**Air cylinder, 6 in bore x 2 in stroke, rear flange**

**Who needs it**
- Plants that run their own presses and lifting stations, and repair them with their own fitters. They replace worn double-acting air cylinders in existing machines. The load has its own guides.

**Performance**
- Lifts 640 kg at 6.9 bar; works at up to 17.2 bar
- Stroke 50.8 mm, +1/-0; speed up to 500 mm/s
- Soft, adjustable stop at both ends: 100 kg at 500 mm/s, or 640 kg at 200 mm/s
- Filtered, unlubricated air; indoors, dust and oil mist, 5 to 60 °C

**Must fit (NFPA sizes, mm from the mounting face)**
- Flange 219.1 x 165.1 x 19.05, four 1/2 in bolts on 193.7 x 124.0
- Body 165.1 square, front face at 215.9, with a 60.3 pilot standing 6.35 high
- Two 3/4 in NPTF ports in one side face, at 36.5 and 166.7
- Rod 44.45 across; male end 1 1/2-12 UNF, 50.8 long, its shoulder at 244.5 when retracted
- Besides the port face, only the face to its left is in reach

**Repair and delivery**
- Rod seals changed with the cylinder bolted down and piped
- Full reseal without unbolting the flange from the machine
- At most 22 kg
- Ports and rod thread protected in transit

**Business**
- 300 a year, built to order
- Works cost at most 450 dollars
- The maker has a general machine shop with sheet-metal and welding bays. Outside firms supply castings, forgings, extrusions, mouldings, heat treatment, coatings and catalogue parts.

**Design reasoning**

**What the air and the load ask for**

A 152.4 mm bore has 182.4 cm² of piston. At 6.9 bar it pushes with 12.6 kN. The rod takes 15.5 cm² from the other side, which leaves 11.5 kN of pull. The 640 kg load weighs 6.3 kN, so half the push is left for friction and acceleration. The structure has to carry 17.2 bar: 31.4 kN of push and 28.7 kN of pull.

The load has guides, so the rod needs no side-load rating and may turn freely. There are no cables or sensors. Two hoses meet the port face, and the valve and flow controls belong to the machine.

**Keeping the covers on the tube**

A welded body is cheap but can't be opened for new seals. Covers screwed onto the tube can be opened, but need a thread of about 6 in and a wall thick enough to cut it in. I clamp a plain tube between two square covers with four tie rods in the corners.

The tube is 6063-T6 with a 3.2 mm wall. Hoop stress is 1.72 x 152.4 / (2 x 3.175) = 41 MPa. Its outside clears the tie rods by 1.9 mm, so there is little room for a thicker wall.

The tie rods are cold-drawn C45, 1/2-20 UNF. At 54 N m each pulls about 54 / (0.2 x 0.0127) = 21.3 kN. Together that is 85 kN, or 2.7 times the greatest push. The thread's 103 mm² carries 206 MPa. A 3/8 in rod has 57 mm² and would stand at 375 MPa, with the pull of a warm cylinder still to add.

The covers and front plate are 6061-T6, about 7 kg together. In steel they would add 14 kg and break the mass limit. Aluminium sets the nut torque, because each nut already presses with 155 MPa.

**A flange that stays on the machine**

Tie rods with nuts at both ends would need pockets behind the flange, and those nuts couldn't be reached once it is bolted down. The rods screw into the flange instead and stop 2 mm short of its mounting face. All four nuts are then at the front.

The flange is mild steel. In pull, each side carries 14.4 kN on a 34.9 mm lever between bolt and tie rod. Across the tapped holes that gives 500 N m / 8,450 mm³ = 59 MPa. Making flange and cap as one steel block would weigh about 13 kg, against 8 kg for the two pieces.

**A gland that comes out by itself**

A gland trapped under the front plate would mean undoing the tie rods for every rod seal. I screw it through that plate, the retainer, until it bottoms in the head. Its foot is 60.27 mm across and passes the retainer's 2 1/2-16 thread. It carries the rod cup, wiper and O-ring out with it.

At 80 N m the gland seats with about 6.3 kN, against 2.25 kN of air at 17.2 bar. Medium-strength locking compound holds it. It is phosphor bronze, because the air brings no oil, and runs with 0.08 mm of clearance on the rod.

**Getting the stroke from the stack**

The piston stops on the covers, whose faces are 77.9 mm apart. A 26.6 mm piston gives 51.3 mm of travel, the middle of the permitted band. Its aluminium body clears the bore by 0.7 mm on diameter, and a split PTFE band does the guiding. Two nitrile cups seal it, one for each direction.

Sleeve, piston and nut are clamped against a shoulder on the C45 rod. At 200 N m the nut holds them with 39 kN, above the greatest pull. The rod is induction hardened, ground and chromed where the seals run.

**Stopping softly in 18 mm**

Rubber bumpers are simple but can't be adjusted. I trap air instead. A 50.8 mm plug on each side of the piston enters a lip seal in the cover for the last 18 mm. The trapped air then leaves through a 4 mm drilling and past a needle with three turns of adjustment. Both needles sit in the face left of the ports.

On reversal, air must reach the whole piston quickly. A separate check valve would need more drillings. The urethane cushion seal floats instead: it lifts 1.6 mm and lets air round it. The way under its heel is π x 54 x 1.6 = 271 mm², against 254 mm² in the port passage. Where that passage meets the side of the plug the way is tighter, so a brisk start is to be tested.

Either stated load brings about 13 J. Over 18 mm that averages 720 N, only 0.45 bar on the trapped ring. The drive air and the weight come on top. I estimate a peak near 14 bar at 6.9 bar supply, still to be tested.

**Cutting 300 a year from stock**

If a mould for a cast cover costs 12,000 dollars, it adds 40 dollars to each cylinder in the first year. The bores, port and needle seat would still need machining. At a 450 dollar limit, I mill both covers and the retainer from plate and anodise them. The flange is a plasma-cut blank, milled, drilled in a jig and blackened.

Round pieces are turned from bar or drawn tube. The tube is honed and hard anodised for the seals. The tapered port threads are cut on the lathe. Seals, O-rings, snap rings, nuts and the wear band are catalogue parts.

**Assembly and repair**

1. Screw the tie rods into the flange with locking compound, then lower the cap over them, with its seals, and set the tube on it.
2. Build the piston on the rod, add its seals, and ease it past the tube's lead-in.
3. Add the head with its seals, then the retainer, and run the gland in loosely so that it centres the retainer.
4. Tighten the nuts crosswise, then the gland.
5. Fit the needles and their snap rings, and leak-test at 26 bar.
6. Push plugs into the ports, and slip a net and a cardboard sleeve over the rod thread.

Before either repair, a prop in the machine must take the load's 6.3 kN, because a raised load sinks as soon as the air is let out. The repair sheet, packed with each cylinder, opens with this warning. For rod seals, the fitter shuts off and vents the air, uncouples the load and unscrews the gland. It needs about 116 mm of travel to clear the rod end. For a full reseal the pipes and four nuts come off, and the flange stays bolted down.

**Check against the brief**

- **640 kg at 6.9 bar:** met, 6.3 kN needed and 12.6 kN of push.
- **17.2 bar:** met for steady pressure, by calculation: 41 MPa in the tube against a yield of about 170, 59 MPa in the flange against 225, and more clamp than air load at tie rods and gland. Air trapped by the cushions goes higher, and is to be tested.
- **Stroke:** met, 51.3 mm nominal, and by estimate 50.9 to 51.5 mm over all tolerances.
- **500 mm/s:** to be tested. Air passes the port passage at about 36 m/s.
- **Soft stops:** to be tested at both stated loads. 640 kg at 500 mm/s is 80 J and needs shock absorbers in the machine. Cushioning with supply above 6.9 bar isn't worked out, and must be before release.
- **Dust, oil mist and dry air:** wiper, coatings and greased seals are provided; seal life is to be tested.
- **5 to 60 °C:** to be tested. The aluminium stack moves more than the steel rods, which changes each rod's pull by at most -5 and +13 kN. At least 65 kN of clamp remains, and the nuts press with under 250 MPa. The rods' threads then carry up to about 330 MPa, so their bar is cold drawn. The nuts come close to the retainer's yield of about 275 MPa, and friction at tightening varies: a quarter more pull makes 288 MPa. Hardened washers must therefore go under them, with longer tie rods, and their seats are to be inspected after a warm run.
- **NFPA fit:** met on flange, body, ports and rod end. The pilot is 6.35 mm high, but the gland's 57 mm crown stands 2.5 mm beyond it. Unless the buyer confirms that there is room, the spanner slots must be sunk into the pilot.
- **Needle access:** met.
- **Rod seals in place:** met for room, once the load is uncoupled and moved clear of the gland's travel. The torque that frees the gland isn't shown.
- **Full reseal with the flange in place:** met for access. The torque that frees the gland is open here too.
- **Mass:** met by estimate, 19 kg.
- **Transit protection:** met.
- **Works cost:** not costed. Stock material, no moulds and catalogue seals serve it, but the 450 dollars stay open until material, shop hours and outside work are added up.

Weak spots: the gland's four spanner slots carry 75 MPa at 80 N m, so the spanner must fill all four. Breaking the locking compound loose on so large a thread can take far more. That torque has to be calculated, and a weaker compound or deeper slots chosen to suit. The cap has only 3.7 mm of metal between the port's mouth and its rear face. The fixed port height and flange thickness leave no room for more. Air at 17.2 bar puts only about 6 MPa in it, but a tapered fitting wedges it harder. The repair sheet therefore asks for sealing paste and at most two turns past hand-tight, the wedging stress is still to be worked out, and the wall is to be checked for cracks after repeated fitting.

design.py (build123d, millimetres) builds the pieces and their assembly, and ends with product, the parts list, where each made piece names the folder of its shop programs. Its other words: bodies: what moves as one, the first standing still; joins: how the copies of a body hold; joints: a tree, each at 0 in the pose drawn; holds_by: the pair that keeps a setting, or hand, or load; loose: taken away before the rest moves; flexible: thin and springy; stops: copies that meet at the end of a range; order: each copy with the way it comes from, and how far; show: about six seconds of the product at work; carries: the load of its use; yearly: how many are made in a year; spec: the ratings, loads, sizes and flows of such a product; turn: leaves its place by turning; drives: what moves each axis; tools: tool points with their payload.

FILE: design.py
"""Double-acting tie-rod air cylinder: 6 in bore, 2 in stroke, 1 3/4 in rod, rear flange, cushioned at both ends."""
from math import atan, cos, degrees, pi, radians, tan

from build123d import *


INCH = 25.4
BORE = 6 * INCH
STROKE = 2 * INCH
OVERTRAVEL = 0.5  # the middle of the stroke's tolerance, +1/-0
TRAVEL = STROKE + OVERTRAVEL
ROD_D = 1.75 * INCH
SHOP_BAR, MOST_BAR = 6.9, 17.2  # 100 and 250 psi

# Edges and tool shapes
EDGE = 0.4
CORNER_R = 0.8
CHAMFER = 0.5
SEAL_LEAD, SEAL_RISE = 1.5, 0.6  # length and height of a lead-in that a seal passes
DRILL_POINT = 140
THREAD_ALLOWANCE = 0.12  # class 2A or 6g: the threads of rod, gland and needles are cut so far under the basic size, with room for the coats

# Static O-rings, squeezed by a fifth
CORD, CORD_GAP, CORD_ROOM = 2, 1.6, 2.7
TUBE_RING_D, GLAND_RING_D = 145, 56  # free bores: stretched by 2.9 and 2%, they hug their grooves
PISTON_RING_D = 31.5
LIP_PRESS = 0.35  # a free lip of a cup or wiper stands so far into its face

# Flange: NFPA MF2, for four 1/2 in bolts
SQUARE = 6.5 * INCH
FLANGE_L, FLANGE_T = 8.625 * INCH, 0.75 * INCH
MOUNT_X, MOUNT_Y = 7.625 * INCH, 4.88 * INCH
MOUNT_HOLE = 14.3  # 9/16 in

# Tie rods and nuts: 1/2-20 UNF, tightened to 54 N m; that clamps with 2.7 times the greatest push, at 155 MPa under each nut
TIE_SQUARE = 4.88 * INCH
TIE_D, TIE_PITCH = 0.5 * INCH, INCH / 20
TIE_HOLE, NUT_SEAT_HOLE = 13.5, 13  # in the covers, and in the retainer
TIE_L, TIE_CHAMFER = 227.5, 0.8
TIE_ALLOWANCE = 0.08  # class 2A: the pitch diameter is cut to 11.80, and is 11.83 when plated
TIE_THREAD_L = 1 * INCH  # at each end
TIE_CENTRE_D, CENTRE_ANGLE = 3, 60  # centre hole in the lower end
TIE_CENTRE_L = TIE_CENTRE_D / 2 / tan(radians(CENTRE_ANGLE / 2))
TIE_SHORT = 2  # set with locking compound so far short of the mounting face
NUT_AF, NUT_H = 0.75 * INCH, 7 / 16 * INCH
NUT_TURNS = (25, 10, 3, 45)

# Covers; depths count from the end of the spigot
CAP_T, HEAD_T, RETAINER_T = 1.5 * INCH, 2 * INCH, 0.75 * INCH
SPIGOT_D, SPIGOT_H = BORE - 0.15, 5.5  # pilots the tube
SPIGOT_GROOVE_D = BORE - 2 * CORD_GAP
RELIEF_D, RELIEF_DEPTH = 127, 1.5  # lets air reach a piston that is home
CHAMBER_D, POCKET_DEPTH = 54, 36

# Floating cushion seals and their grooves: the way round a lifted seal is nowhere narrower than the port's passage
CHECK_D, CHECK_T, CHECK_H, CHECK_LIFT = 2.5 * INCH, 3, 5, 1.6
CHECK_LIP_T, CHECK_LIP_AT = 1, 4.3
CHECK_LUGS, CHECK_LUG_L, CHECK_LUG_W = 8, 4.2, 4
CUSHION_GROOVE_D, CUSHION_GROOVE_AT, CUSHION_GROOVE_W, CUSHION_MOUTH_D = 67, 3.5, CHECK_H + CHECK_LIFT, 58

# Ports: 3/4-14 NPTF to ASME B1.20.3, which also takes NPT fittings, 5 1/8 in apart; the thread seals by its form and taper, so it is modelled
PORT_AT = 13 / 16 * INCH  # from the tube's seat
PORT_D, PORT_MINOR_D, PORT_ROOT_W = 26.43, 23.72, 0.15  # at the face, where they give the gauge's pitch diameter of 25.12
PORT_PITCH, PORT_TAPER, PORT_FLANKS = INCH / 14, 1 / 16, 60
PORT_TURNS, PORT_BORE_L = 9, 20  # a fitting is hand-tight after 4.7 turns and wrench-tight after 7.7
PORT_DRILL, PORT_DRILL_L = 22, 21
PORT_MOUTH_D, PORT_THREAD_L = PORT_D + 2 * CHAMFER, PORT_TURNS * PORT_PITCH
PASSAGE_D = 18

# Cushion valves at NFPA position 2 (the left face), M10 x 1; lengths count from the side face
VALVE_BORE, VALVE_BORE_L = 12, 15.5
NEEDLE_D, NEEDLE_PITCH, VALVE_THREAD_L = 10, 1, 32.5
VALVE_DRILL, VALVE_SEAT_AT, VALVE_SEAT_D = 9, 39, 5
BLEED_D, BLEED_AT = 4, 36
CLIP_GROOVE_D, CLIP_GROOVE_AT, CLIP_GROOVE_W = 12.5, 1.5, 1.1  # DIN 472, 12 x 1
CLIP_T, CLIP_W, CLIP_LUG, CLIP_EYE, CLIP_SPREAD = 1, 1.7, 3.3, 1.5, 80

# Cushion needle; lengths count from its slotted end
NEEDLE_HEAD_D, NEEDLE_HEAD_L = VALVE_BORE - 0.1, 9
NEEDLE_RING_D, NEEDLE_CORD = 9.5, 1.5
NEEDLE_GROOVE_D, NEEDLE_GROOVE_AT, NEEDLE_GROOVE_W = 9.6, 4.5, 2
NEEDLE_NECK_D, NEEDLE_NECK_L, NEEDLE_THREAD_TO, NEEDLE_CHAMFER = 8.4, 2, 25, 0.8
STEM_D, TIP_D, CONE_AT, CONE_L = 6.5, 2.5, 30.5, 8
SLOT_W, SLOT_DEPTH = 1.5, 2
NEEDLE_OPEN = CLIP_GROOVE_AT + CLIP_T
NEEDLE_SHUT = VALVE_SEAT_AT - CONE_AT - CONE_L * (STEM_D - VALVE_SEAT_D) / (STEM_D - TIP_D)
NEEDLE_SET = (NEEDLE_OPEN + NEEDLE_SHUT) / 2

# Tube
TUBE_D, TUBE_L = 6.25 * INCH, 1.5 * INCH + STROKE

# Piston
PISTON_D, PISTON_T, PISTON_BORE = BORE - 0.7, TUBE_L - 2 * SPIGOT_H - TRAVEL, 1.25 * INCH
CUP_ROOT_D, CUP_H, CUP_GROOVE_W, PISTON_LAND = 5.625 * INCH, 3 / 16 * INCH, 5.1, 2.8
BAND_ROOT_D, BAND_T, BAND_W, BAND_GROOVE_W, BAND_GAP = 149.05, 1.55, 0.25 * INCH, 6.5, 3

# Cushion sleeve, and the cushion nut that clamps the piston: 1-14 UNS, 200 N m with locking compound
CUSHION_D, CUSHION_L, CUSHION_NOSE_D, CUSHION_TAPER_L = 2 * INCH, 27, 48, 5
CUSHION_HEX_AF, CUSHION_HEX_L = 1.5 * INCH, 6.5
CUSHION_PRESS = 0.5
STUD_D, STUD_PITCH, STUD_L, STUD_NECK_D = 1 * INCH, INCH / 14, 33, 22.6

# Piston rod; its end is the NFPA 1 1/2-12 UNF male thread, which fills the guard
ROD_END_D, ROD_END_PITCH, ROD_END_L, ROD_END_NECK_D = 1.5 * INCH, INCH / 12, 2 * INCH, 35
THREAD_NECK_L, THREAD_NECK_R, THREAD_CHAMFER = 4, 1, 1.5
FLATS_AF, FLATS_L, FLATS_R = 1.5 * INCH, 16.5, 1  # for a 1 1/2 in wrench, 15 thick
ROD_NECK_D, ROD_NECK_L, ROD_LEAD = 1.6875 * INCH, FLATS_L, 2
CHROME = 0.02  # brings the ground rod to size
ROD_GROUND_D = ROD_D - 2 * CHROME
ROD_STANDS = 1.125 * INCH  # shoulder above the retainer
JOURNAL_D, JOURNAL_L = PISTON_BORE - 0.08, CUSHION_L + PISTON_T - 1

# Gland: NFPA pilot of 2.374 in; heights count from its foot. It is screwed through the retainer onto the head with 80 N m and
# medium-strength locking compound; that seats it with 6.3 kN, 2.8 times the greatest push of the air on it
GLAND_SEAT_D, GLAND_SEAT_DEPTH = 2.375 * INCH, 17
GLAND_D, GLAND_BORE = GLAND_SEAT_D - 0.06, 1.753 * INCH
GLAND_THREAD_D, GLAND_PITCH = 2.5 * INCH, INCH / 16  # 2 1/2-16 UN
GLAND_THREAD_AT, GLAND_THREAD_L, GLAND_THREAD_CHAMFER = GLAND_SEAT_DEPTH + 1, 15, 1.2
PILOT_H, CROWN_D, CROWN_H, SPANNER_SLOT_W = 0.25 * INCH, 57, 2.5, 0.25 * INCH
GLAND_L = GLAND_SEAT_DEPTH + RETAINER_T + PILOT_H + CROWN_H
GLAND_GROOVE_D, GLAND_GROOVE_AT = GLAND_SEAT_D - 2 * CORD_GAP, 6
ROD_CUP_D, ROD_CUP_H, ROD_CUP_GROOVE_W, ROD_CUP_AT = 2.125 * INCH, 0.25 * INCH, 6.7, 24
WIPER_D, WIPER_T, WIPER_GROOVE_W, WIPER_AT, GLAND_MOUTH_D = 52.4, 3, 3.2, GLAND_L - 7, 49

# Shipping plugs and rod guard: they grip by their own spring, and are drawn just touching
PLUG_RIM_D, PLUG_RIM_T, PLUG_MOUTH_D = 30.2, 1.6, 24.5
PLUG_L, PLUG_WALL, PLUG_DISH = 7, 0.8, 2
NET_T, NET_SKIRT, NET_RISE = 1.6, 18, 58
MESHES, MESH_H, STRAND_W = 18, 15, 1.2
GUARD_D, GUARD_L = 47.6, 58.5
SEAM_W, SEAM_LEAD, SEAM_TURN = 0.6, 105, 205

# Heights of the stack
CAP_FACE = FLANGE_T + CAP_T
HEAD_FACE = CAP_FACE + TUBE_L
HEAD_TOP = HEAD_FACE + HEAD_T
RETAINER_TOP = HEAD_TOP + RETAINER_T
GLAND_FOOT = HEAD_TOP - GLAND_SEAT_DEPTH
PISTON_FOOT = CAP_FACE + SPIGOT_H
PISTON_TOP = PISTON_FOOT + PISTON_T
ROD_FOOT = PISTON_TOP + CUSHION_L
ROD_SHOULDER = RETAINER_TOP + ROD_STANDS
ROD_BODY_L = ROD_SHOULDER - ROD_FOOT
PORT_HEIGHTS = (CAP_FACE - PORT_AT, HEAD_FACE + PORT_AT)

TIE_SPOTS = [(x * TIE_SQUARE / 2, y * TIE_SQUARE / 2) for x in (-1, 1) for y in (-1, 1)]
MOUNT_SPOTS = [(x * MOUNT_X / 2, y * MOUNT_Y / 2) for x in (-1, 1) for y in (-1, 1)]
UP = (Align.CENTER, Align.CENTER, Align.MIN)
DOWN = (Align.CENTER, Align.CENTER, Align.MAX)


def half_section(*corners):
    """The half section of a round piece, from its corners as (diameter, height)."""
    with BuildSketch(Plane.XZ) as section:
        Polygon(*[(d / 2, z) for d, z in corners], align=None)
    return section.sketch


def ring_section(inner_d, outer_d, z, width):
    """The half section of a plain ring or groove that rises from z."""
    return half_section((inner_d, z), (outer_d, z), (outer_d, z + width), (inner_d, z + width))


def rim(builder, d, *heights):
    """The round edges of one diameter at the given heights."""
    rounds = builder.edges().filter_by(GeomType.CIRCLE)
    return [e for e in rounds if abs(2 * e.radius - d) < 1e-3 and any(abs(e.arc_center.Z - z) < 1e-3 for z in heights)]


def point_length(d):
    return d / 2 / tan(radians(DRILL_POINT / 2))


def plate(length, thickness):
    """A plate of the stack with broken edges, its top at z = 0."""
    with BuildPart() as blank:
        with BuildSketch():
            RectangleRounded(length, SQUARE, CORNER_R)
        extrude(amount=-thickness)
        chamfer(blank.faces().filter_by(Axis.Z).edges(), EDGE)
    return blank.part


def port_groove():
    """The groove of the pipe thread, from its deep end up to the face at z = 0."""
    foot, root_d, lean = -PORT_THREAD_L, PORT_D - PORT_TAPER * PORT_THREAD_L, atan(PORT_TAPER / 2)
    height = (PORT_D - PORT_MINOR_D) / 2 + 0.05
    open_w = PORT_ROOT_W + 2 * height * tan(radians(PORT_FLANKS / 2))
    with BuildPart() as groove:
        with BuildLine():
            Helix(PORT_PITCH / cos(lean), PORT_THREAD_L, root_d / 2, center=(0, 0, foot), cone_angle=degrees(lean))
        sweep(half_section((root_d, foot - PORT_ROOT_W / 2), (root_d, foot + PORT_ROOT_W / 2),
                           (root_d - 2 * height, foot + open_w / 2), (root_d - 2 * height, foot - open_w / 2)), is_frenet=True)
    return groove.part


def cover(thickness, chamber_depth, valve_side):
    """What cap and head share, with the tube's seat at z = 0 and the port toward -y."""
    groove = port_groove()
    with BuildPart() as block:
        add(plate(SQUARE, thickness))
        with Locations(*TIE_SPOTS):
            CounterSinkHole(TIE_HOLE / 2, TIE_HOLE / 2 + EDGE, counter_sink_angle=90)
        # Spigot and its O-ring groove
        Cylinder(SPIGOT_D / 2, SPIGOT_H, align=UP)
        chamfer(rim(block, SPIGOT_D, SPIGOT_H), EDGE)
        revolve(ring_section(SPIGOT_GROOVE_D, SPIGOT_D, SEAL_LEAD, CORD_ROOM), Axis.Z, mode=Mode.SUBTRACT)
        # Relief, cushion chamber and its seal groove
        with Locations((0, 0, SPIGOT_H)):
            CounterBoreHole(CHAMBER_D / 2, RELIEF_D / 2, RELIEF_DEPTH, chamber_depth)
            Hole(CUSHION_MOUTH_D / 2, CUSHION_GROOVE_AT)
        chamfer(rim(block, CUSHION_MOUTH_D, SPIGOT_H - RELIEF_DEPTH), EDGE)
        with Locations((0, 0, SPIGOT_H - CUSHION_GROOVE_AT)):
            Cylinder(CUSHION_GROOVE_D / 2, CUSHION_GROOVE_W, align=DOWN, mode=Mode.SUBTRACT)
        # Port and passage
        with Locations(Plane((0, -SQUARE / 2, -PORT_AT), x_dir=(0, 0, -1), z_dir=(0, -1, 0))):
            add(groove, mode=Mode.SUBTRACT)
            CounterSinkHole(PORT_DRILL / 2, PORT_MOUTH_D / 2, PORT_DRILL_L, 90)
            Cone((PORT_MINOR_D - PORT_TAPER * PORT_BORE_L) / 2, PORT_MINOR_D / 2, PORT_BORE_L, align=DOWN, mode=Mode.SUBTRACT)
            Hole(PASSAGE_D / 2, SQUARE / 2)
            with Locations((0, 0, -PORT_DRILL_L)):
                Cone(0, PORT_DRILL / 2, point_length(PORT_DRILL), align=DOWN, mode=Mode.SUBTRACT)
        # Cushion valve: trapped air goes down the bleed hole, past the needle and into the chamber
        with Locations(Plane((valve_side * SQUARE / 2, 0, -PORT_AT), z_dir=(valve_side, 0, 0))):
            CounterSinkHole(VALVE_BORE / 2, VALVE_BORE / 2 + EDGE, VALVE_BORE_L, 90)
            Hole(NEEDLE_D / 2, VALVE_THREAD_L)
            Hole(VALVE_DRILL / 2, VALVE_SEAT_AT)
            Hole(VALVE_SEAT_D / 2, SQUARE / 2)
            with Locations((0, 0, -CLIP_GROOVE_AT)):
                Cylinder(CLIP_GROOVE_D / 2, CLIP_GROOVE_W, align=DOWN, mode=Mode.SUBTRACT)
        with Locations((valve_side * (SQUARE / 2 - BLEED_AT), 0)):
            Hole(BLEED_D / 2, PORT_AT)
    return block.part


def make_flange():
    with BuildPart() as flange:
        add(plate(FLANGE_L, FLANGE_T))
        with Locations(*MOUNT_SPOTS):
            CounterSinkHole(MOUNT_HOLE / 2, MOUNT_HOLE / 2 + EDGE, counter_sink_angle=90)
        with Locations(*TIE_SPOTS):  # tapped for the tie rods
            CounterSinkHole(TIE_D / 2, TIE_D / 2 + EDGE, counter_sink_angle=90)
    return flange.part


def make_cap():
    return cover(CAP_T, POCKET_DEPTH, -1)


def make_head():
    with BuildPart() as head:
        add(cover(HEAD_T, HEAD_T + SPIGOT_H, 1))
        with Locations((0, 0, -HEAD_T)):
            Cylinder(GLAND_SEAT_D / 2, GLAND_SEAT_DEPTH, align=UP, mode=Mode.SUBTRACT)
            Cone(GLAND_SEAT_D / 2 + SEAL_LEAD * tan(radians(30)), GLAND_SEAT_D / 2, SEAL_LEAD, align=UP, mode=Mode.SUBTRACT)
    return head.part


def make_retainer():
    with BuildPart() as retainer:
        add(plate(SQUARE, RETAINER_T))
        with Locations(*TIE_SPOTS):
            Hole(NUT_SEAT_HOLE / 2)
        chamfer(rim(retainer, NUT_SEAT_HOLE, -RETAINER_T), EDGE)
        CounterSinkHole(GLAND_THREAD_D / 2, GLAND_THREAD_D / 2 + EDGE, counter_sink_angle=90)
    return retainer.part


def make_tube():
    with BuildPart() as tube:
        with BuildSketch():
            Circle(TUBE_D / 2)
            Circle(BORE / 2, mode=Mode.SUBTRACT)
        extrude(amount=TUBE_L)
        chamfer(rim(tube, TUBE_D, 0, TUBE_L), EDGE)
        with Locations(Plane.XY, Plane((0, 0, TUBE_L), z_dir=(0, 0, -1))):
            Cone(BORE / 2 + SEAL_RISE, BORE / 2, SEAL_LEAD, align=UP, mode=Mode.SUBTRACT)
    return tube.part


def make_gland():
    with BuildPart() as gland:
        Cylinder(GLAND_D / 2, GLAND_L - CROWN_H, align=UP)
        Cylinder(CROWN_D / 2, GLAND_L, align=UP)
        with Locations((0, 0, GLAND_THREAD_AT)):
            Cylinder(GLAND_THREAD_D / 2, GLAND_THREAD_L, align=UP)
        chamfer(rim(gland, GLAND_THREAD_D, GLAND_THREAD_AT, GLAND_THREAD_AT + GLAND_THREAD_L), GLAND_THREAD_CHAMFER)
        Hole(GLAND_BORE / 2)
        chamfer(rim(gland, GLAND_D, 0, GLAND_L - CROWN_H) + rim(gland, GLAND_BORE, 0), CHAMFER)
        # Grooves for O-ring, rod cup and wiper
        revolve(ring_section(GLAND_GROOVE_D, GLAND_D, GLAND_GROOVE_AT, CORD_ROOM), Axis.Z, mode=Mode.SUBTRACT)
        with Locations((0, 0, ROD_CUP_AT)):
            Cylinder(ROD_CUP_D / 2, ROD_CUP_GROOVE_W, align=UP, mode=Mode.SUBTRACT)
        with Locations((0, 0, WIPER_AT)):
            Cylinder(WIPER_D / 2, WIPER_GROOVE_W, align=UP, mode=Mode.SUBTRACT)
            Cylinder(GLAND_MOUTH_D / 2, GLAND_L - WIPER_AT, align=UP, mode=Mode.SUBTRACT)
        # Spanner slots
        with BuildSketch(Plane.XY.offset(GLAND_L)):
            Rectangle(GLAND_THREAD_D, SPANNER_SLOT_W)
            Rectangle(SPANNER_SLOT_W, GLAND_THREAD_D)
        extrude(amount=-CROWN_H, mode=Mode.SUBTRACT)
    return gland.part


def make_piston_rod():
    """z = 0 is the shoulder that the cushion sleeve bears on."""
    with BuildPart() as rod:
        neck = ROD_BODY_L - ROD_NECK_L
        revolve(half_section((0, 0), (ROD_GROUND_D, 0), (ROD_GROUND_D, neck - ROD_LEAD), (ROD_NECK_D, neck), (ROD_NECK_D, ROD_BODY_L), (0, ROD_BODY_L)), Axis.Z)
        # Rod end
        with Locations((0, 0, ROD_BODY_L)):
            Cylinder(ROD_END_D / 2, ROD_END_L, align=UP)
        revolve(ring_section(ROD_END_NECK_D, ROD_END_D, ROD_BODY_L, THREAD_NECK_L), Axis.Z, mode=Mode.SUBTRACT)
        # Piston journal and stud
        Cylinder(JOURNAL_D / 2, JOURNAL_L, align=DOWN)
        Cylinder(STUD_D / 2, JOURNAL_L + STUD_L, align=DOWN)
        revolve(ring_section(STUD_NECK_D, STUD_D, -JOURNAL_L - THREAD_NECK_L, THREAD_NECK_L), Axis.Z, mode=Mode.SUBTRACT)
        chamfer(rim(rod, ROD_END_D, ROD_BODY_L + ROD_END_L) + rim(rod, STUD_D, -JOURNAL_L - STUD_L), THREAD_CHAMFER)
        chamfer(rim(rod, JOURNAL_D, -JOURNAL_L) + rim(rod, ROD_GROUND_D, 0) + rim(rod, ROD_NECK_D, ROD_BODY_L), CHAMFER)
        fillet(rim(rod, ROD_END_NECK_D, ROD_BODY_L, ROD_BODY_L + THREAD_NECK_L) + rim(rod, STUD_NECK_D, -JOURNAL_L, -JOURNAL_L - THREAD_NECK_L), THREAD_NECK_R)
        fillet(rim(rod, JOURNAL_D, 0), CHAMFER)
        # Wrench flats
        with BuildSketch(Plane.XZ):
            with Locations((0, ROD_BODY_L + (THREAD_NECK_L - FLATS_L) / 2)), GridLocations(FLATS_AF + ROD_D, 0, 2, 1):
                RectangleRounded(ROD_D, FLATS_L + THREAD_NECK_L, FLATS_R)
        extrude(amount=ROD_D, both=True, mode=Mode.SUBTRACT)
    return rod.part


def make_piston():
    with BuildPart() as piston:
        Cylinder(PISTON_D / 2, PISTON_T, align=UP)
        with Locations((0, 0, PISTON_T)):
            CounterBoreHole(PISTON_BORE / 2, JOURNAL_D / 2 + CORD_GAP, CORD_ROOM)
        chamfer(rim(piston, PISTON_D, 0, PISTON_T) + rim(piston, PISTON_BORE, 0) + rim(piston, JOURNAL_D + 2 * CORD_GAP, PISTON_T), CHAMFER)
        for z in (PISTON_LAND, PISTON_T - PISTON_LAND - CUP_GROOVE_W):
            revolve(ring_section(CUP_ROOT_D, PISTON_D, z, CUP_GROOVE_W), Axis.Z, mode=Mode.SUBTRACT)
        revolve(ring_section(BAND_ROOT_D, PISTON_D, (PISTON_T - BAND_GROOVE_W) / 2, BAND_GROOVE_W), Axis.Z, mode=Mode.SUBTRACT)
    return piston.part


def cushion_section():
    """The tapered outside that both cushions share."""
    return half_section((0, 0), (CUSHION_D, 0), (CUSHION_D, CUSHION_L - CUSHION_TAPER_L), (CUSHION_NOSE_D, CUSHION_L), (0, CUSHION_L))


def make_cushion_sleeve():
    with BuildPart() as sleeve:
        revolve(cushion_section(), Axis.Z)
        Hole(PISTON_BORE / 2)
        chamfer(rim(sleeve, PISTON_BORE, 0, CUSHION_L) + rim(sleeve, CUSHION_D, 0), CHAMFER)
    return sleeve.part


def make_cushion_nut():
    with BuildPart() as nut:
        revolve(cushion_section(), Axis.Z)
        with BuildSketch(Plane.XY.offset(CUSHION_L)):
            RegularPolygon(CUSHION_HEX_AF / 2, 6, major_radius=False)
        extrude(amount=CUSHION_HEX_L)
        Hole(STUD_D / 2)
        chamfer(rim(nut, STUD_D, 0, CUSHION_L + CUSHION_HEX_L) + rim(nut, CUSHION_D, 0), CHAMFER)
    return nut.part


def make_cushion_needle():
    """z = 0 is the slotted end."""
    with BuildPart() as needle:
        Cylinder(NEEDLE_HEAD_D / 2, NEEDLE_HEAD_L, align=UP)
        Cylinder(NEEDLE_D / 2, NEEDLE_THREAD_TO, align=UP)
        Cylinder(STEM_D / 2, CONE_AT, align=UP)
        with Locations((0, 0, CONE_AT)):
            Cone(STEM_D / 2, TIP_D / 2, CONE_L, align=UP)
        revolve(ring_section(NEEDLE_GROOVE_D, NEEDLE_HEAD_D, NEEDLE_GROOVE_AT, NEEDLE_GROOVE_W), Axis.Z, mode=Mode.SUBTRACT)
        revolve(ring_section(NEEDLE_NECK_D, NEEDLE_D, NEEDLE_HEAD_L, NEEDLE_NECK_L), Axis.Z, mode=Mode.SUBTRACT)
        chamfer(rim(needle, NEEDLE_D, NEEDLE_THREAD_TO), NEEDLE_CHAMFER)
        chamfer(rim(needle, NEEDLE_HEAD_D, NEEDLE_HEAD_L), EDGE)
        Box(VALVE_BORE, SLOT_W, SLOT_DEPTH, align=UP, mode=Mode.SUBTRACT)
    return needle.part


def make_tie_rod():
    with BuildPart() as tie_rod:
        Cylinder(TIE_D / 2, TIE_L, align=UP)
        Cone(TIE_CENTRE_D / 2, 0, TIE_CENTRE_L, align=UP, mode=Mode.SUBTRACT)
        chamfer(rim(tie_rod, TIE_D, 0, TIE_L), TIE_CHAMFER)
    return tie_rod.part


def make_tie_rod_nut():
    with BuildPart() as nut:
        with BuildSketch():
            RegularPolygon(NUT_AF / 2, 6, major_radius=False)
            Circle(TIE_D / 2, mode=Mode.SUBTRACT)
        extrude(amount=NUT_H)
        face_d, outer_d = NUT_AF - CHAMFER, NUT_AF / cos(radians(30)) + CHAMFER
        drop = (outer_d - face_d) / 2 * tan(radians(30))
        crown = half_section((0, 0), (face_d, 0), (outer_d, drop), (outer_d, NUT_H - drop), (face_d, NUT_H), (0, NUT_H))
        revolve(crown, Axis.Z, mode=Mode.INTERSECT)
    return nut.part


def make_o_ring(bore, cord):
    with BuildPart() as ring:
        Torus((bore + cord) / 2, cord / 2)
    return ring.part


def make_u_cup(inner_d, outer_d, height):
    """Heel at z = 0; both lips stand into the faces that they seal."""
    lip, press, heel, middle_d = 2.6, 2 * LIP_PRESS, 0.4, (inner_d + outer_d) / 2
    with BuildPart() as cup:
        revolve(half_section((inner_d + heel, 0), (outer_d - heel, 0), (outer_d + press, height - 1), (outer_d - heel, height),
                             (inner_d + heel, height), (inner_d - press, height - 1)), Axis.Z)
        hollow = half_section((middle_d - 1, height / 2), (middle_d + 1, height / 2), (outer_d - lip, height), (inner_d + lip, height))
        revolve(hollow, Axis.Z, mode=Mode.SUBTRACT)
    return cup.part


def make_cushion_seal():
    """Floating check seal, heel at z = 0. Trapped air presses the heel onto the groove's wall and the lip onto the cushion;
    air from the port lifts the ring onto its lugs, and passes under the heel, round the rim and between the lugs."""
    lip_d, heel_d = CUSHION_D - 2 * CUSHION_PRESS, CUSHION_D + 2 * CUSHION_PRESS
    with BuildPart() as seal:
        revolve(half_section((heel_d, 0), (CHECK_D, 0), (CHECK_D, CHECK_T), (heel_d + 2 * CHECK_LIP_T, CHECK_T),
                             (CUSHION_D + 2 * CHECK_LIP_T, CHECK_H), (CUSHION_D, CHECK_H), (lip_d, CHECK_LIP_AT)), Axis.Z)
        with BuildSketch():
            with PolarLocations(CUSHION_MOUTH_D / 2, CHECK_LUGS):
                Rectangle(CHECK_LUG_L, CHECK_LUG_W, align=(Align.MIN, Align.CENTER))
        extrude(amount=CHECK_H)
    return seal.part


def make_wiper():
    lip_d, height = ROD_D - 2 * LIP_PRESS, GLAND_L - WIPER_AT
    with BuildPart() as wiper:
        revolve(half_section((ROD_D + 1, 0), (WIPER_D, 0), (WIPER_D, WIPER_T), (GLAND_MOUTH_D - 0.2, WIPER_T),
                             (GLAND_MOUTH_D - 0.2, height - 2), (ROD_D + 1, height), (lip_d, height)), Axis.Z)
    return wiper.part


def make_wear_band():
    with BuildPart() as band:
        with BuildSketch():
            Circle(BAND_ROOT_D / 2 + BAND_T)
            Circle(BAND_ROOT_D / 2, mode=Mode.SUBTRACT)
            Rectangle(BORE, BAND_GAP, align=(Align.MIN, Align.CENTER), mode=Mode.SUBTRACT)
        extrude(amount=BAND_W)
    return band.part


def make_needle_circlip():
    eye_r = (VALVE_BORE - CLIP_LUG) / 2
    with BuildPart() as clip:
        with BuildSketch():
            Circle(CLIP_GROOVE_D / 2)
            Circle(CLIP_GROOVE_D / 2 - CLIP_W, mode=Mode.SUBTRACT)
            half_gap = VALVE_BORE * tan(radians(CLIP_SPREAD / 2))
            Polygon((0, 0), (VALVE_BORE, -half_gap), (VALVE_BORE, half_gap), align=None, mode=Mode.SUBTRACT)
            with PolarLocations(eye_r, 2, -CLIP_SPREAD / 2, 2 * CLIP_SPREAD):
                Circle(CLIP_LUG / 2 - 0.05)
                Circle(CLIP_EYE / 2, mode=Mode.SUBTRACT)
        extrude(amount=CLIP_T)
    return clip.part


def make_port_plug():
    """z = 0 is the underside of the rim; the shank steps down to the thread's crests, and its floor is dished."""
    neck = (PORT_D - PORT_MINOR_D) / 2
    shank_d, tip_d = (PORT_MINOR_D - PORT_TAPER * depth for depth in (neck, PLUG_L))
    floor = PLUG_WALL - PLUG_L
    with BuildPart() as plug:
        Cylinder(PLUG_RIM_D / 2, PLUG_RIM_T, align=UP)
        revolve(half_section((0, PLUG_DISH - PLUG_L), (tip_d, -PLUG_L), (shank_d, -neck), (PORT_D, 0), (0, 0)), Axis.Z)
        hollow = half_section((0, floor + PLUG_DISH), (tip_d - 2 * PLUG_WALL, floor), (shank_d - 2 * PLUG_WALL, -neck),
                              (PLUG_MOUTH_D, 0), (PLUG_MOUTH_D, PLUG_RIM_T), (0, PLUG_RIM_T))
        revolve(hollow, Axis.Z, mode=Mode.SUBTRACT)
        fillet(rim(plug, PLUG_RIM_D, PLUG_RIM_T) + rim(plug, PLUG_MOUTH_D, PLUG_RIM_T), CHAMFER)
    return plug.part


def make_rod_net():
    """Diamond net, drawn over the rod's shoulder at z = 0."""
    with BuildPart() as net:
        skirt_d, top_d = ROD_D + 2 * NET_T, ROD_END_D + 2 * NET_T
        revolve(half_section((ROD_D, -NET_SKIRT), (skirt_d, -NET_SKIRT), (skirt_d, NET_T), (top_d, NET_T), (top_d, NET_RISE),
                             (ROD_END_D, NET_RISE), (ROD_END_D, 0), (ROD_D, 0)), Axis.Z)
        rows = range(round(2 * (NET_SKIRT + NET_RISE) / MESH_H) + 1)
        spots = [Rot(0, 0, (k + row % 2 / 2 + 0.25) * 360 / MESHES) * Pos(ROD_END_D / 2 - 0.5, 0, row * MESH_H / 2 - NET_SKIRT) for row in rows for k in range(MESHES)]
        wide, high = pi * ROD_END_D / MESHES - STRAND_W, MESH_H - 2 * STRAND_W
        with BuildSketch(*[Plane(spot * Plane.YZ.location) for spot in spots]):
            Polygon((wide / 2, 0), (0, high / 2), (-wide / 2, 0), (0, -high / 2), align=None)
        extrude(amount=(skirt_d - ROD_END_D) / 2 + 1, mode=Mode.SUBTRACT, clean=False)
    return net.part


def make_card_sleeve():
    with BuildPart() as sleeve:
        Cylinder(GUARD_D / 2, GUARD_L, align=UP)
        Hole(ROD_END_D / 2 + NET_T)
        # Seam of the spiral winding
        with BuildLine():
            spiral = Helix(SEAM_LEAD, GUARD_L + 2, GUARD_D / 2, center=(0, 0, -1))
        with BuildSketch(Plane(spiral @ 0, x_dir=(1, 0, 0), z_dir=spiral % 0)):
            Rectangle(SEAM_W, SEAM_W)
        sweep(is_frenet=True, mode=Mode.SUBTRACT)
    return sleeve.part


def upright(z):
    return Location((0, 0, z))


def inverted(z):
    return Location((0, 0, z), (0, 180, 0))


def in_valve(depth, z):
    """On a cushion valve's axis, so deep in the left face, pointing inward."""
    return Location((depth - SQUARE / 2, 0, z), (0, 90, 0))


if __name__ == "__main__":
    tie_rod, tie_rod_nut, needle, plug = make_tie_rod(), make_tie_rod_nut(), make_cushion_needle(), make_port_plug()
    tube_ring, needle_ring = make_o_ring(SPIGOT_GROOVE_D, CORD), make_o_ring(NEEDLE_RING_D, NEEDLE_CORD)
    piston_cup, cushion_seal = make_u_cup(CUP_ROOT_D, BORE, CUP_H), make_cushion_seal()
    circlip = make_needle_circlip()
    tube_ring_at, cushion_seal_depth = SEAL_LEAD + CORD_ROOM / 2, CUSHION_GROOVE_AT + CUSHION_GROOVE_W - SPIGOT_H
    needle_ring_depth = NEEDLE_SET + NEEDLE_GROOVE_AT + NEEDLE_GROOVE_W / 2
    assembly = Compound(children=[
        upright(FLANGE_T) * make_flange(),  # Flange-1
        upright(CAP_FACE) * make_cap(),  # Cap-1
        upright(CAP_FACE) * make_tube(),  # Tube-1
        inverted(HEAD_FACE) * make_head(),  # Head-1
        upright(RETAINER_TOP) * make_retainer(),  # Retainer-1
        *[Location((x, y, TIE_SHORT)) * tie_rod for x, y in TIE_SPOTS],  # Tie rod
        *[Location((x, y, RETAINER_TOP), turn) * tie_rod_nut for (x, y), turn in zip(TIE_SPOTS, NUT_TURNS)],  # Tie rod nut
        upright(CAP_FACE + tube_ring_at) * tube_ring,  # Tube O-ring-1
        upright(HEAD_FACE - tube_ring_at) * tube_ring,  # Tube O-ring-2
        upright(CAP_FACE - cushion_seal_depth) * cushion_seal,  # Cushion seal-1
        inverted(HEAD_FACE + cushion_seal_depth - CHECK_LIFT) * cushion_seal,  # Cushion seal-2
        *[in_valve(NEEDLE_SET, z) * needle for z in PORT_HEIGHTS],  # Cushion needle
        *[in_valve(needle_ring_depth, z) * needle_ring for z in PORT_HEIGHTS],  # Needle O-ring
        *[in_valve(CLIP_GROOVE_AT, z) * circlip for z in PORT_HEIGHTS],  # Needle circlip
        upright(GLAND_FOOT) * make_gland(),  # Gland-1
        upright(GLAND_FOOT + GLAND_GROOVE_AT + CORD_ROOM / 2) * make_o_ring(GLAND_GROOVE_D, CORD),  # Gland O-ring-1
        inverted(GLAND_FOOT + ROD_CUP_AT + ROD_CUP_GROOVE_W) * make_u_cup(ROD_D, ROD_CUP_D, ROD_CUP_H),  # Rod seal-1
        upright(GLAND_FOOT + WIPER_AT) * make_wiper(),  # Wiper-1
        upright(ROD_FOOT) * make_piston_rod(),  # Piston rod-1
        upright(PISTON_TOP) * make_cushion_sleeve(),  # Cushion sleeve-1
        upright(PISTON_FOOT) * make_piston(),  # Piston-1
        inverted(PISTON_FOOT) * make_cushion_nut(),  # Cushion nut-1
        upright(PISTON_TOP - CORD_ROOM / 2) * make_o_ring(PISTON_RING_D, CORD),  # Piston O-ring-1
        inverted(PISTON_FOOT + PISTON_LAND + CUP_GROOVE_W) * piston_cup,  # Piston seal-1
        upright(PISTON_TOP - PISTON_LAND - CUP_GROOVE_W) * piston_cup,  # Piston seal-2
        upright(PISTON_FOOT + (PISTON_T - BAND_W) / 2) * make_wear_band(),  # Wear band-1
        *[Location((0, -SQUARE / 2, z), (90, 0, 0)) * plug for z in PORT_HEIGHTS],  # Port plug
        upright(ROD_SHOULDER) * make_rod_net(),  # Rod net-1
        Location((0, 0, ROD_SHOULDER + NET_T), SEAM_TURN) * make_card_sleeve(),  # Card sleeve-1
    ])


def thread(male, d, pitch, start, end):
    return {"male": male, "d": d, "pitch": pitch, "from": list(start), "to": list(end)}


def cover_threads(side):
    return [thread(False, NEEDLE_D, NEEDLE_PITCH, (side * (SQUARE / 2 - VALVE_BORE_L), 0, -PORT_AT), (side * (SQUARE / 2 - VALVE_THREAD_L), 0, -PORT_AT))]


def put(copies, way, travel):
    return {"put": copies, "from": way, "travel": travel}


PISTON_AREA = pi * BORE ** 2 / 4
NEEDLE_SWING = (NEEDLE_SHUT - NEEDLE_SET) / NEEDLE_PITCH * 360
ENDS = [("cap", 1, PORT_HEIGHTS[0]), ("head", 2, PORT_HEIGHTS[1])]
# For each cushion: the stroke at which the piston is home, the seal's lift when it is seated, and the height of the trapped air
CUSHIONS = [(0, 0, PISTON_FOOT - RELIEF_DEPTH / 2), (TRAVEL, CHECK_LIFT, PISTON_TOP + TRAVEL + RELIEF_DEPTH / 2)]
EXTEND = {"stroke.slide": TRAVEL, "cap check": CHECK_LIFT, "head check": CHECK_LIFT}
RETRACT = dict.fromkeys(EXTEND, 0)
ABOVE, BELOW, LEFT, FRONT = [0, 0, 1], [0, 0, -1], [-1, 0, 0], [0, -1, 0]
BLACK_ANODISED = "#1b1a20 anodised"

product = {
    "name": "Tie-rod air cylinder, 6 in bore x 2 in stroke, rear flange",
    "yearly": 300,
    "pieces": {
        "Flange": {"folder": "flange", "material": "mild steel S235", "finish": "blackened steel",
                   "threads": [thread(False, TIE_D, TIE_PITCH, (x, y, 0), (x, y, -FLANGE_T)) for x, y in TIE_SPOTS]},
        "Cap": {"folder": "cap", "material": "aluminium 6061-T6", "finish": BLACK_ANODISED, "threads": cover_threads(-1)},
        "Head": {"folder": "head", "material": "aluminium 6061-T6", "finish": BLACK_ANODISED, "threads": cover_threads(1)},
        "Retainer": {"folder": "retainer", "material": "aluminium 6061-T6", "finish": BLACK_ANODISED,
                     "threads": [thread(False, GLAND_THREAD_D, GLAND_PITCH, (0, 0, 0), (0, 0, -RETAINER_T))]},
        "Tube": {"folder": "tube", "material": "aluminium 6063-T6", "finish": "matt anodised aluminium"},
        "Gland": {"folder": "gland", "material": "phosphor bronze", "finish": "bronze",
                  "threads": [thread(True, GLAND_THREAD_D, GLAND_PITCH, (0, 0, GLAND_THREAD_AT), (0, 0, GLAND_THREAD_AT + GLAND_THREAD_L))]},
        "Piston rod": {"folder": "piston_rod", "material": "steel C45", "finish": "chrome",
                       "threads": [thread(True, STUD_D, STUD_PITCH, (0, 0, -JOURNAL_L - THREAD_NECK_L), (0, 0, -JOURNAL_L - STUD_L)),
                                   thread(True, ROD_END_D, ROD_END_PITCH, (0, 0, ROD_BODY_L + THREAD_NECK_L), (0, 0, ROD_BODY_L + ROD_END_L))]},
        "Piston": {"folder": "piston", "material": "aluminium 6061-T6", "finish": "aluminium"},
        "Cushion sleeve": {"folder": "cushion_sleeve", "material": "free-cutting steel 11SMnPb30", "finish": "nickel"},
        "Cushion nut": {"folder": "cushion_nut", "material": "free-cutting steel 11SMnPb30", "finish": "nickel",
                        "threads": [thread(False, STUD_D, STUD_PITCH, (0, 0, 0), (0, 0, CUSHION_L + CUSHION_HEX_L))]},
        "Cushion needle": {"folder": "cushion_needle", "material": "free-cutting steel 11SMnPb30", "finish": "nickel",
                           "threads": [thread(True, NEEDLE_D, NEEDLE_PITCH, (0, 0, NEEDLE_HEAD_L + NEEDLE_NECK_L), (0, 0, NEEDLE_THREAD_TO))]},
        "Tie rod": {"folder": "tie_rod", "material": "steel C45", "finish": "zinc steel",
                    "threads": [thread(True, TIE_D, TIE_PITCH, (0, 0, z), (0, 0, z + TIE_THREAD_L)) for z in (0, TIE_L - TIE_THREAD_L)]},
        "Tie rod nut": {"bought": "hex nut 1/2-20 UNF, ASME B18.2.2, grade 5", "material": "steel", "finish": "zinc steel", "grams": 17,
                        "threads": [thread(False, TIE_D, TIE_PITCH, (0, 0, 0), (0, 0, NUT_H))]},
        "Tube O-ring": {"bought": f"O-ring {TUBE_RING_D} x {CORD}, stretched into its groove", "material": "rubber NBR", "finish": "black rubber", "grams": 1.8},
        "Gland O-ring": {"bought": f"O-ring {GLAND_RING_D} x {CORD}, stretched into its groove", "material": "rubber NBR", "finish": "black rubber", "grams": 0.7},
        "Piston O-ring": {"bought": f"ORING {PISTON_RING_D}x{CORD}", "material": "rubber NBR"},
        "Needle O-ring": {"bought": f"ORING {NEEDLE_RING_D}x{NEEDLE_CORD}", "material": "rubber NBR"},
        "Piston seal": {"bought": "U-cup lip seal 5 5/8 x 6 x 3/16 in", "material": "rubber NBR", "finish": "black rubber", "grams": 11},
        "Rod seal": {"bought": "U-cup lip seal 1 3/4 x 2 1/8 x 1/4 in", "material": "rubber NBR", "finish": "black rubber", "grams": 5},
        "Wiper": {"bought": "urethane rod wiper lip seal for a 1 3/4 in rod", "material": "TPU", "finish": "#5a4030 rubber", "grams": 4},
        "Cushion seal": {"bought": "floating urethane cushion lip seal for a 2 in sleeve, check type", "material": "TPU", "finish": "#c8a84a rubber", "grams": 5},
        "Wear band": {"bought": "split wear band 6 x 1/4 x 1/16 in", "material": "PTFE", "finish": "#e6e0d0 plastic", "grams": 10, "flexible": True},
        "Needle circlip": {"bought": "internal circlip DIN 472 12x1", "material": "spring steel", "finish": "blackened steel", "grams": 0.4, "flexible": True},
        "Port plug": {"bought": "push-in shipping plug for 3/4 NPT", "material": "LDPE", "finish": "#e0553a plastic", "grams": 2},
        "Rod net": {"bought": "protective net sleeving for 1 to 2 in shafts", "material": "LDPE", "finish": "#1f48c4 plastic", "grams": 6, "flexible": True},
        "Card sleeve": {"bought": "spiral-wound cardboard tube, 1 5/8 in bore", "material": "card", "finish": "#b58a5e card", "grams": 18},
    },
    "bodies": {
        "barrel": ["Flange-1"],
        "rod": ["Piston rod-1", "Piston-1", "Cushion sleeve-1", "Cushion nut-1", "Piston O-ring-1", "Piston seal-1", "Piston seal-2", "Wear band-1"],
        **{f"{end} needle": [f"Cushion needle-{n}", f"Needle O-ring-{n}"] for end, n, z in ENDS},
        **{f"{end} seal": [f"Cushion seal-{n}"] for end, n, z in ENDS},
        **{f"{end} plug": [f"Port plug-{n}"] for end, n, z in ENDS},
        "guard": ["Rod net-1", "Card sleeve-1"],
    },
    "joins": [["Card sleeve-1", "Rod net-1", "rests"],
              *[[f"Needle circlip-{n}", f"{end.title()}-1", "snap"] for end, n, z in ENDS]],  # 13 across when free, it springs out into its groove
    "joints": [
        {"name": "stroke", "type": "turn-slide", "on": "barrel", "moves": "rod", "at": [0, 0, CAP_FACE], "axis": ABOVE,
         "range": {"slide": [0, TRAVEL], "turn": [-180, 180]}},  # the rod spins freely and without end
        *[{"name": f"{end} cushion", "type": "screw", "on": "barrel", "moves": f"{end} needle", "at": [-SQUARE / 2, 0, z], "axis": [1, 0, 0],
           "pitch": NEEDLE_PITCH, "range": [-NEEDLE_SWING, NEEDLE_SWING], "holds_by": [f"Needle O-ring-{n}", f"{end.title()}-1"]} for end, n, z in ENDS],
        # The air moves the cushion seals; without it the cap's lies on its seat, and the head's on its lugs
        *[{"name": f"{end} check", "type": "slide", "on": "barrel", "moves": f"{end} seal", "at": [0, 0, z], "axis": ABOVE,
           "range": [0, CHECK_LIFT], "holds_by": "load"} for end, z in (("cap", CAP_FACE), ("head", HEAD_FACE))],
        # Plugs and guard are pulled off by hand before the cylinder is piped
        *[{"name": f"{end} unplug", "type": "slide", "on": "barrel", "moves": f"{end} plug", "at": [0, -SQUARE / 2, z], "axis": FRONT,
           "range": [0, 40], "loose": True} for end, n, z in ENDS],
        {"name": "unwrap", "type": "slide", "on": "rod", "moves": "guard", "at": [0, 0, ROD_SHOULDER], "axis": ABOVE, "range": [0, 90], "loose": True},
    ],
    "stops": [
        {"joint": "stroke.slide", "at": 0, "between": ["Piston-1", "Cap-1"]},
        {"joint": "stroke.slide", "at": TRAVEL, "between": ["Piston-1", "Head-1"]},
        *[{"joint": f"{end} cushion", "at": NEEDLE_SWING, "between": [f"Cushion needle-{n}", f"{end.title()}-1"]} for end, n, z in ENDS],
        *[{"joint": f"{end} cushion", "at": -NEEDLE_SWING, "between": [f"Cushion needle-{n}", f"Needle circlip-{n}"]} for end, n, z in ENDS],
        *[{"joint": f"{end} check", "at": at, "between": [f"Cushion seal-{n}", f"{end.title()}-1"]} for end, n, z in ENDS for at in (0, CHECK_LIFT)],
    ],
    # Air is the only supply: the cap port extends the rod, the head port retracts it. Valve and stop circuit are the host machine's.
    # The forces are the push before seal friction; the pull is 8.5% less.
    # Top speed and payload are separate limits: the cushions are rated at 13 J, which is 100 kg at 500 mm/s or 640 kg at 200 mm/s.
    # At shop pressure, metered out, the trapped air then reaches 14 bar going down. More energy takes the host machine's shock absorbers.
    "drives": [{"joint": "stroke.slide", "by": ["Tube-1", "Piston-1"], "rated": round(PISTON_AREA * SHOP_BAR / 10),
                "peak": round(PISTON_AREA * MOST_BAR / 10), "speed": 500, "brake": False}],
    "tools": [{"on": "Piston rod-1", "at": [0, 0, ROD_SHOULDER + ROD_END_L], "payload_kg": 640}],  # half the push at shop pressure, guided, with the flange bolted down
    "order": [
        {"put": ["Flange-1"]},
        put([f"Tie rod-{n}" for n in (1, 2, 3, 4)], ABOVE, 25),
        put(["Cap-1"], ABOVE, 220),
        put(["Cushion seal-1", "Tube O-ring-1"], ABOVE, 190),
        put(["Tube-1"], ABOVE, 190),
        {"group": "piston", "steps": [
            {"put": ["Piston rod-1"]},
            put(["Cushion sleeve-1"], BELOW, 100),
            put(["Piston O-ring-1"], BELOW, 80),
            put(["Piston-1"], BELOW, 80),
            put(["Cushion nut-1"], BELOW, 40),
            put(["Piston seal-1"], BELOW, 50),
            put(["Piston seal-2"], ABOVE, 220),
            put(["Wear band-1"], BELOW, 60)]},
        put(["@piston"], ABOVE, 210),
        {"group": "head", "steps": [{"put": ["Head-1"]}, put(["Cushion seal-2", "Tube O-ring-2"], BELOW, 20)]},
        put(["@head"], ABOVE, 160),
        put(["Retainer-1"], ABOVE, 110),
        {"group": "gland", "steps": [{"put": ["Gland-1"]}, put(["Rod seal-1"], ABOVE, 30), put(["Wiper-1"], ABOVE, 15), put(["Gland O-ring-1"], BELOW, 15)]},
        put(["@gland"], ABOVE, 125),  # run in loosely to centre the retainer, and tightened after the nuts
        put([f"Tie rod nut-{n}" for n in (1, 2, 3, 4)], ABOVE, 20),
        *[step for end, n, z in ENDS for step in (
            {"group": f"{end} valve", "steps": [{"put": [f"Cushion needle-{n}"]}, put([f"Needle O-ring-{n}"], LEFT, 10)]},
            put([f"@{end} valve"], LEFT, 45),
            put([f"Needle circlip-{n}"], LEFT, 10))],
        put(["Port plug-1", "Port plug-2"], FRONT, 15),
        put(["Rod net-1"], ABOVE, 80),
        put(["Card sleeve-1"], ABOVE, 70),
    ],
    "show": [
        {"move": {"unwrap": 90, "cap unplug": 40, "head unplug": 40}, "seconds": 1},
        {"move": EXTEND, "seconds": 1.2},
        {"move": RETRACT, "seconds": 1.2},
        {"move": {"cap cushion": 360, "head cushion": 360, "stroke.turn": 90}, "seconds": 0.8},
        {"move": EXTEND, "seconds": 1},
        {"move": RETRACT, "seconds": 1},
    ],
    "carries": [{"on": ["Piston rod-1"], "newtons": round(PISTON_AREA * MOST_BAR / 10)}],
    "spec": {
        "grams": 19000,
        "size": [FLANGE_L, None, ROD_SHOULDER + NET_T + GUARD_L],
        "mates": [["Cap-1", "3/4 NPT"], ["Head-1", "3/4 NPT"], ["Piston rod-1", "1 1/2-12"]],
        "loads": [{"in": "Tube-1", "bar": MOST_BAR}],
        "flows": [
            {"of": "air", "bar": MOST_BAR, "in": [0, PORT_THREAD_L - SQUARE / 2, PORT_HEIGHTS[0]], "out": [BORE / 3, 0, PISTON_FOOT + STROKE / 4], "open": {"stroke.slide": STROKE / 2}},
            {"of": "air", "bar": MOST_BAR, "in": [0, PORT_THREAD_L - SQUARE / 2, PORT_HEIGHTS[1]], "out": [BORE / 3, 0, HEAD_FACE - STROKE / 4], "open": {"stroke.slide": STROKE / 2}},
            # Air that a cushion traps leaves only past its needle
            *[{"of": "air", "bar": MOST_BAR, "in": [BORE / 3, 0, trapped], "out": [0, PORT_THREAD_L - SQUARE / 2, z],
               "open": {"stroke.slide": home, f"{end} check": seated, f"{end} cushion": -NEEDLE_SWING},
               "shut": {"stroke.slide": home, f"{end} check": seated, f"{end} cushion": NEEDLE_SWING}}
              for (end, n, z), (home, seated, trapped) in zip(ENDS, CUSHIONS)],
            # Air from the port reaches the whole piston round the lifted seal, even with the needle shut
            *[{"of": "air", "bar": MOST_BAR, "in": [0, PORT_THREAD_L - SQUARE / 2, z], "out": [BORE / 3, 0, trapped],
               "open": {"stroke.slide": home, f"{end} check": CHECK_LIFT - seated, f"{end} cushion": NEEDLE_SWING}}
              for (end, n, z), (home, seated, trapped) in zip(ENDS, CUSHIONS)],
        ],
    },
}
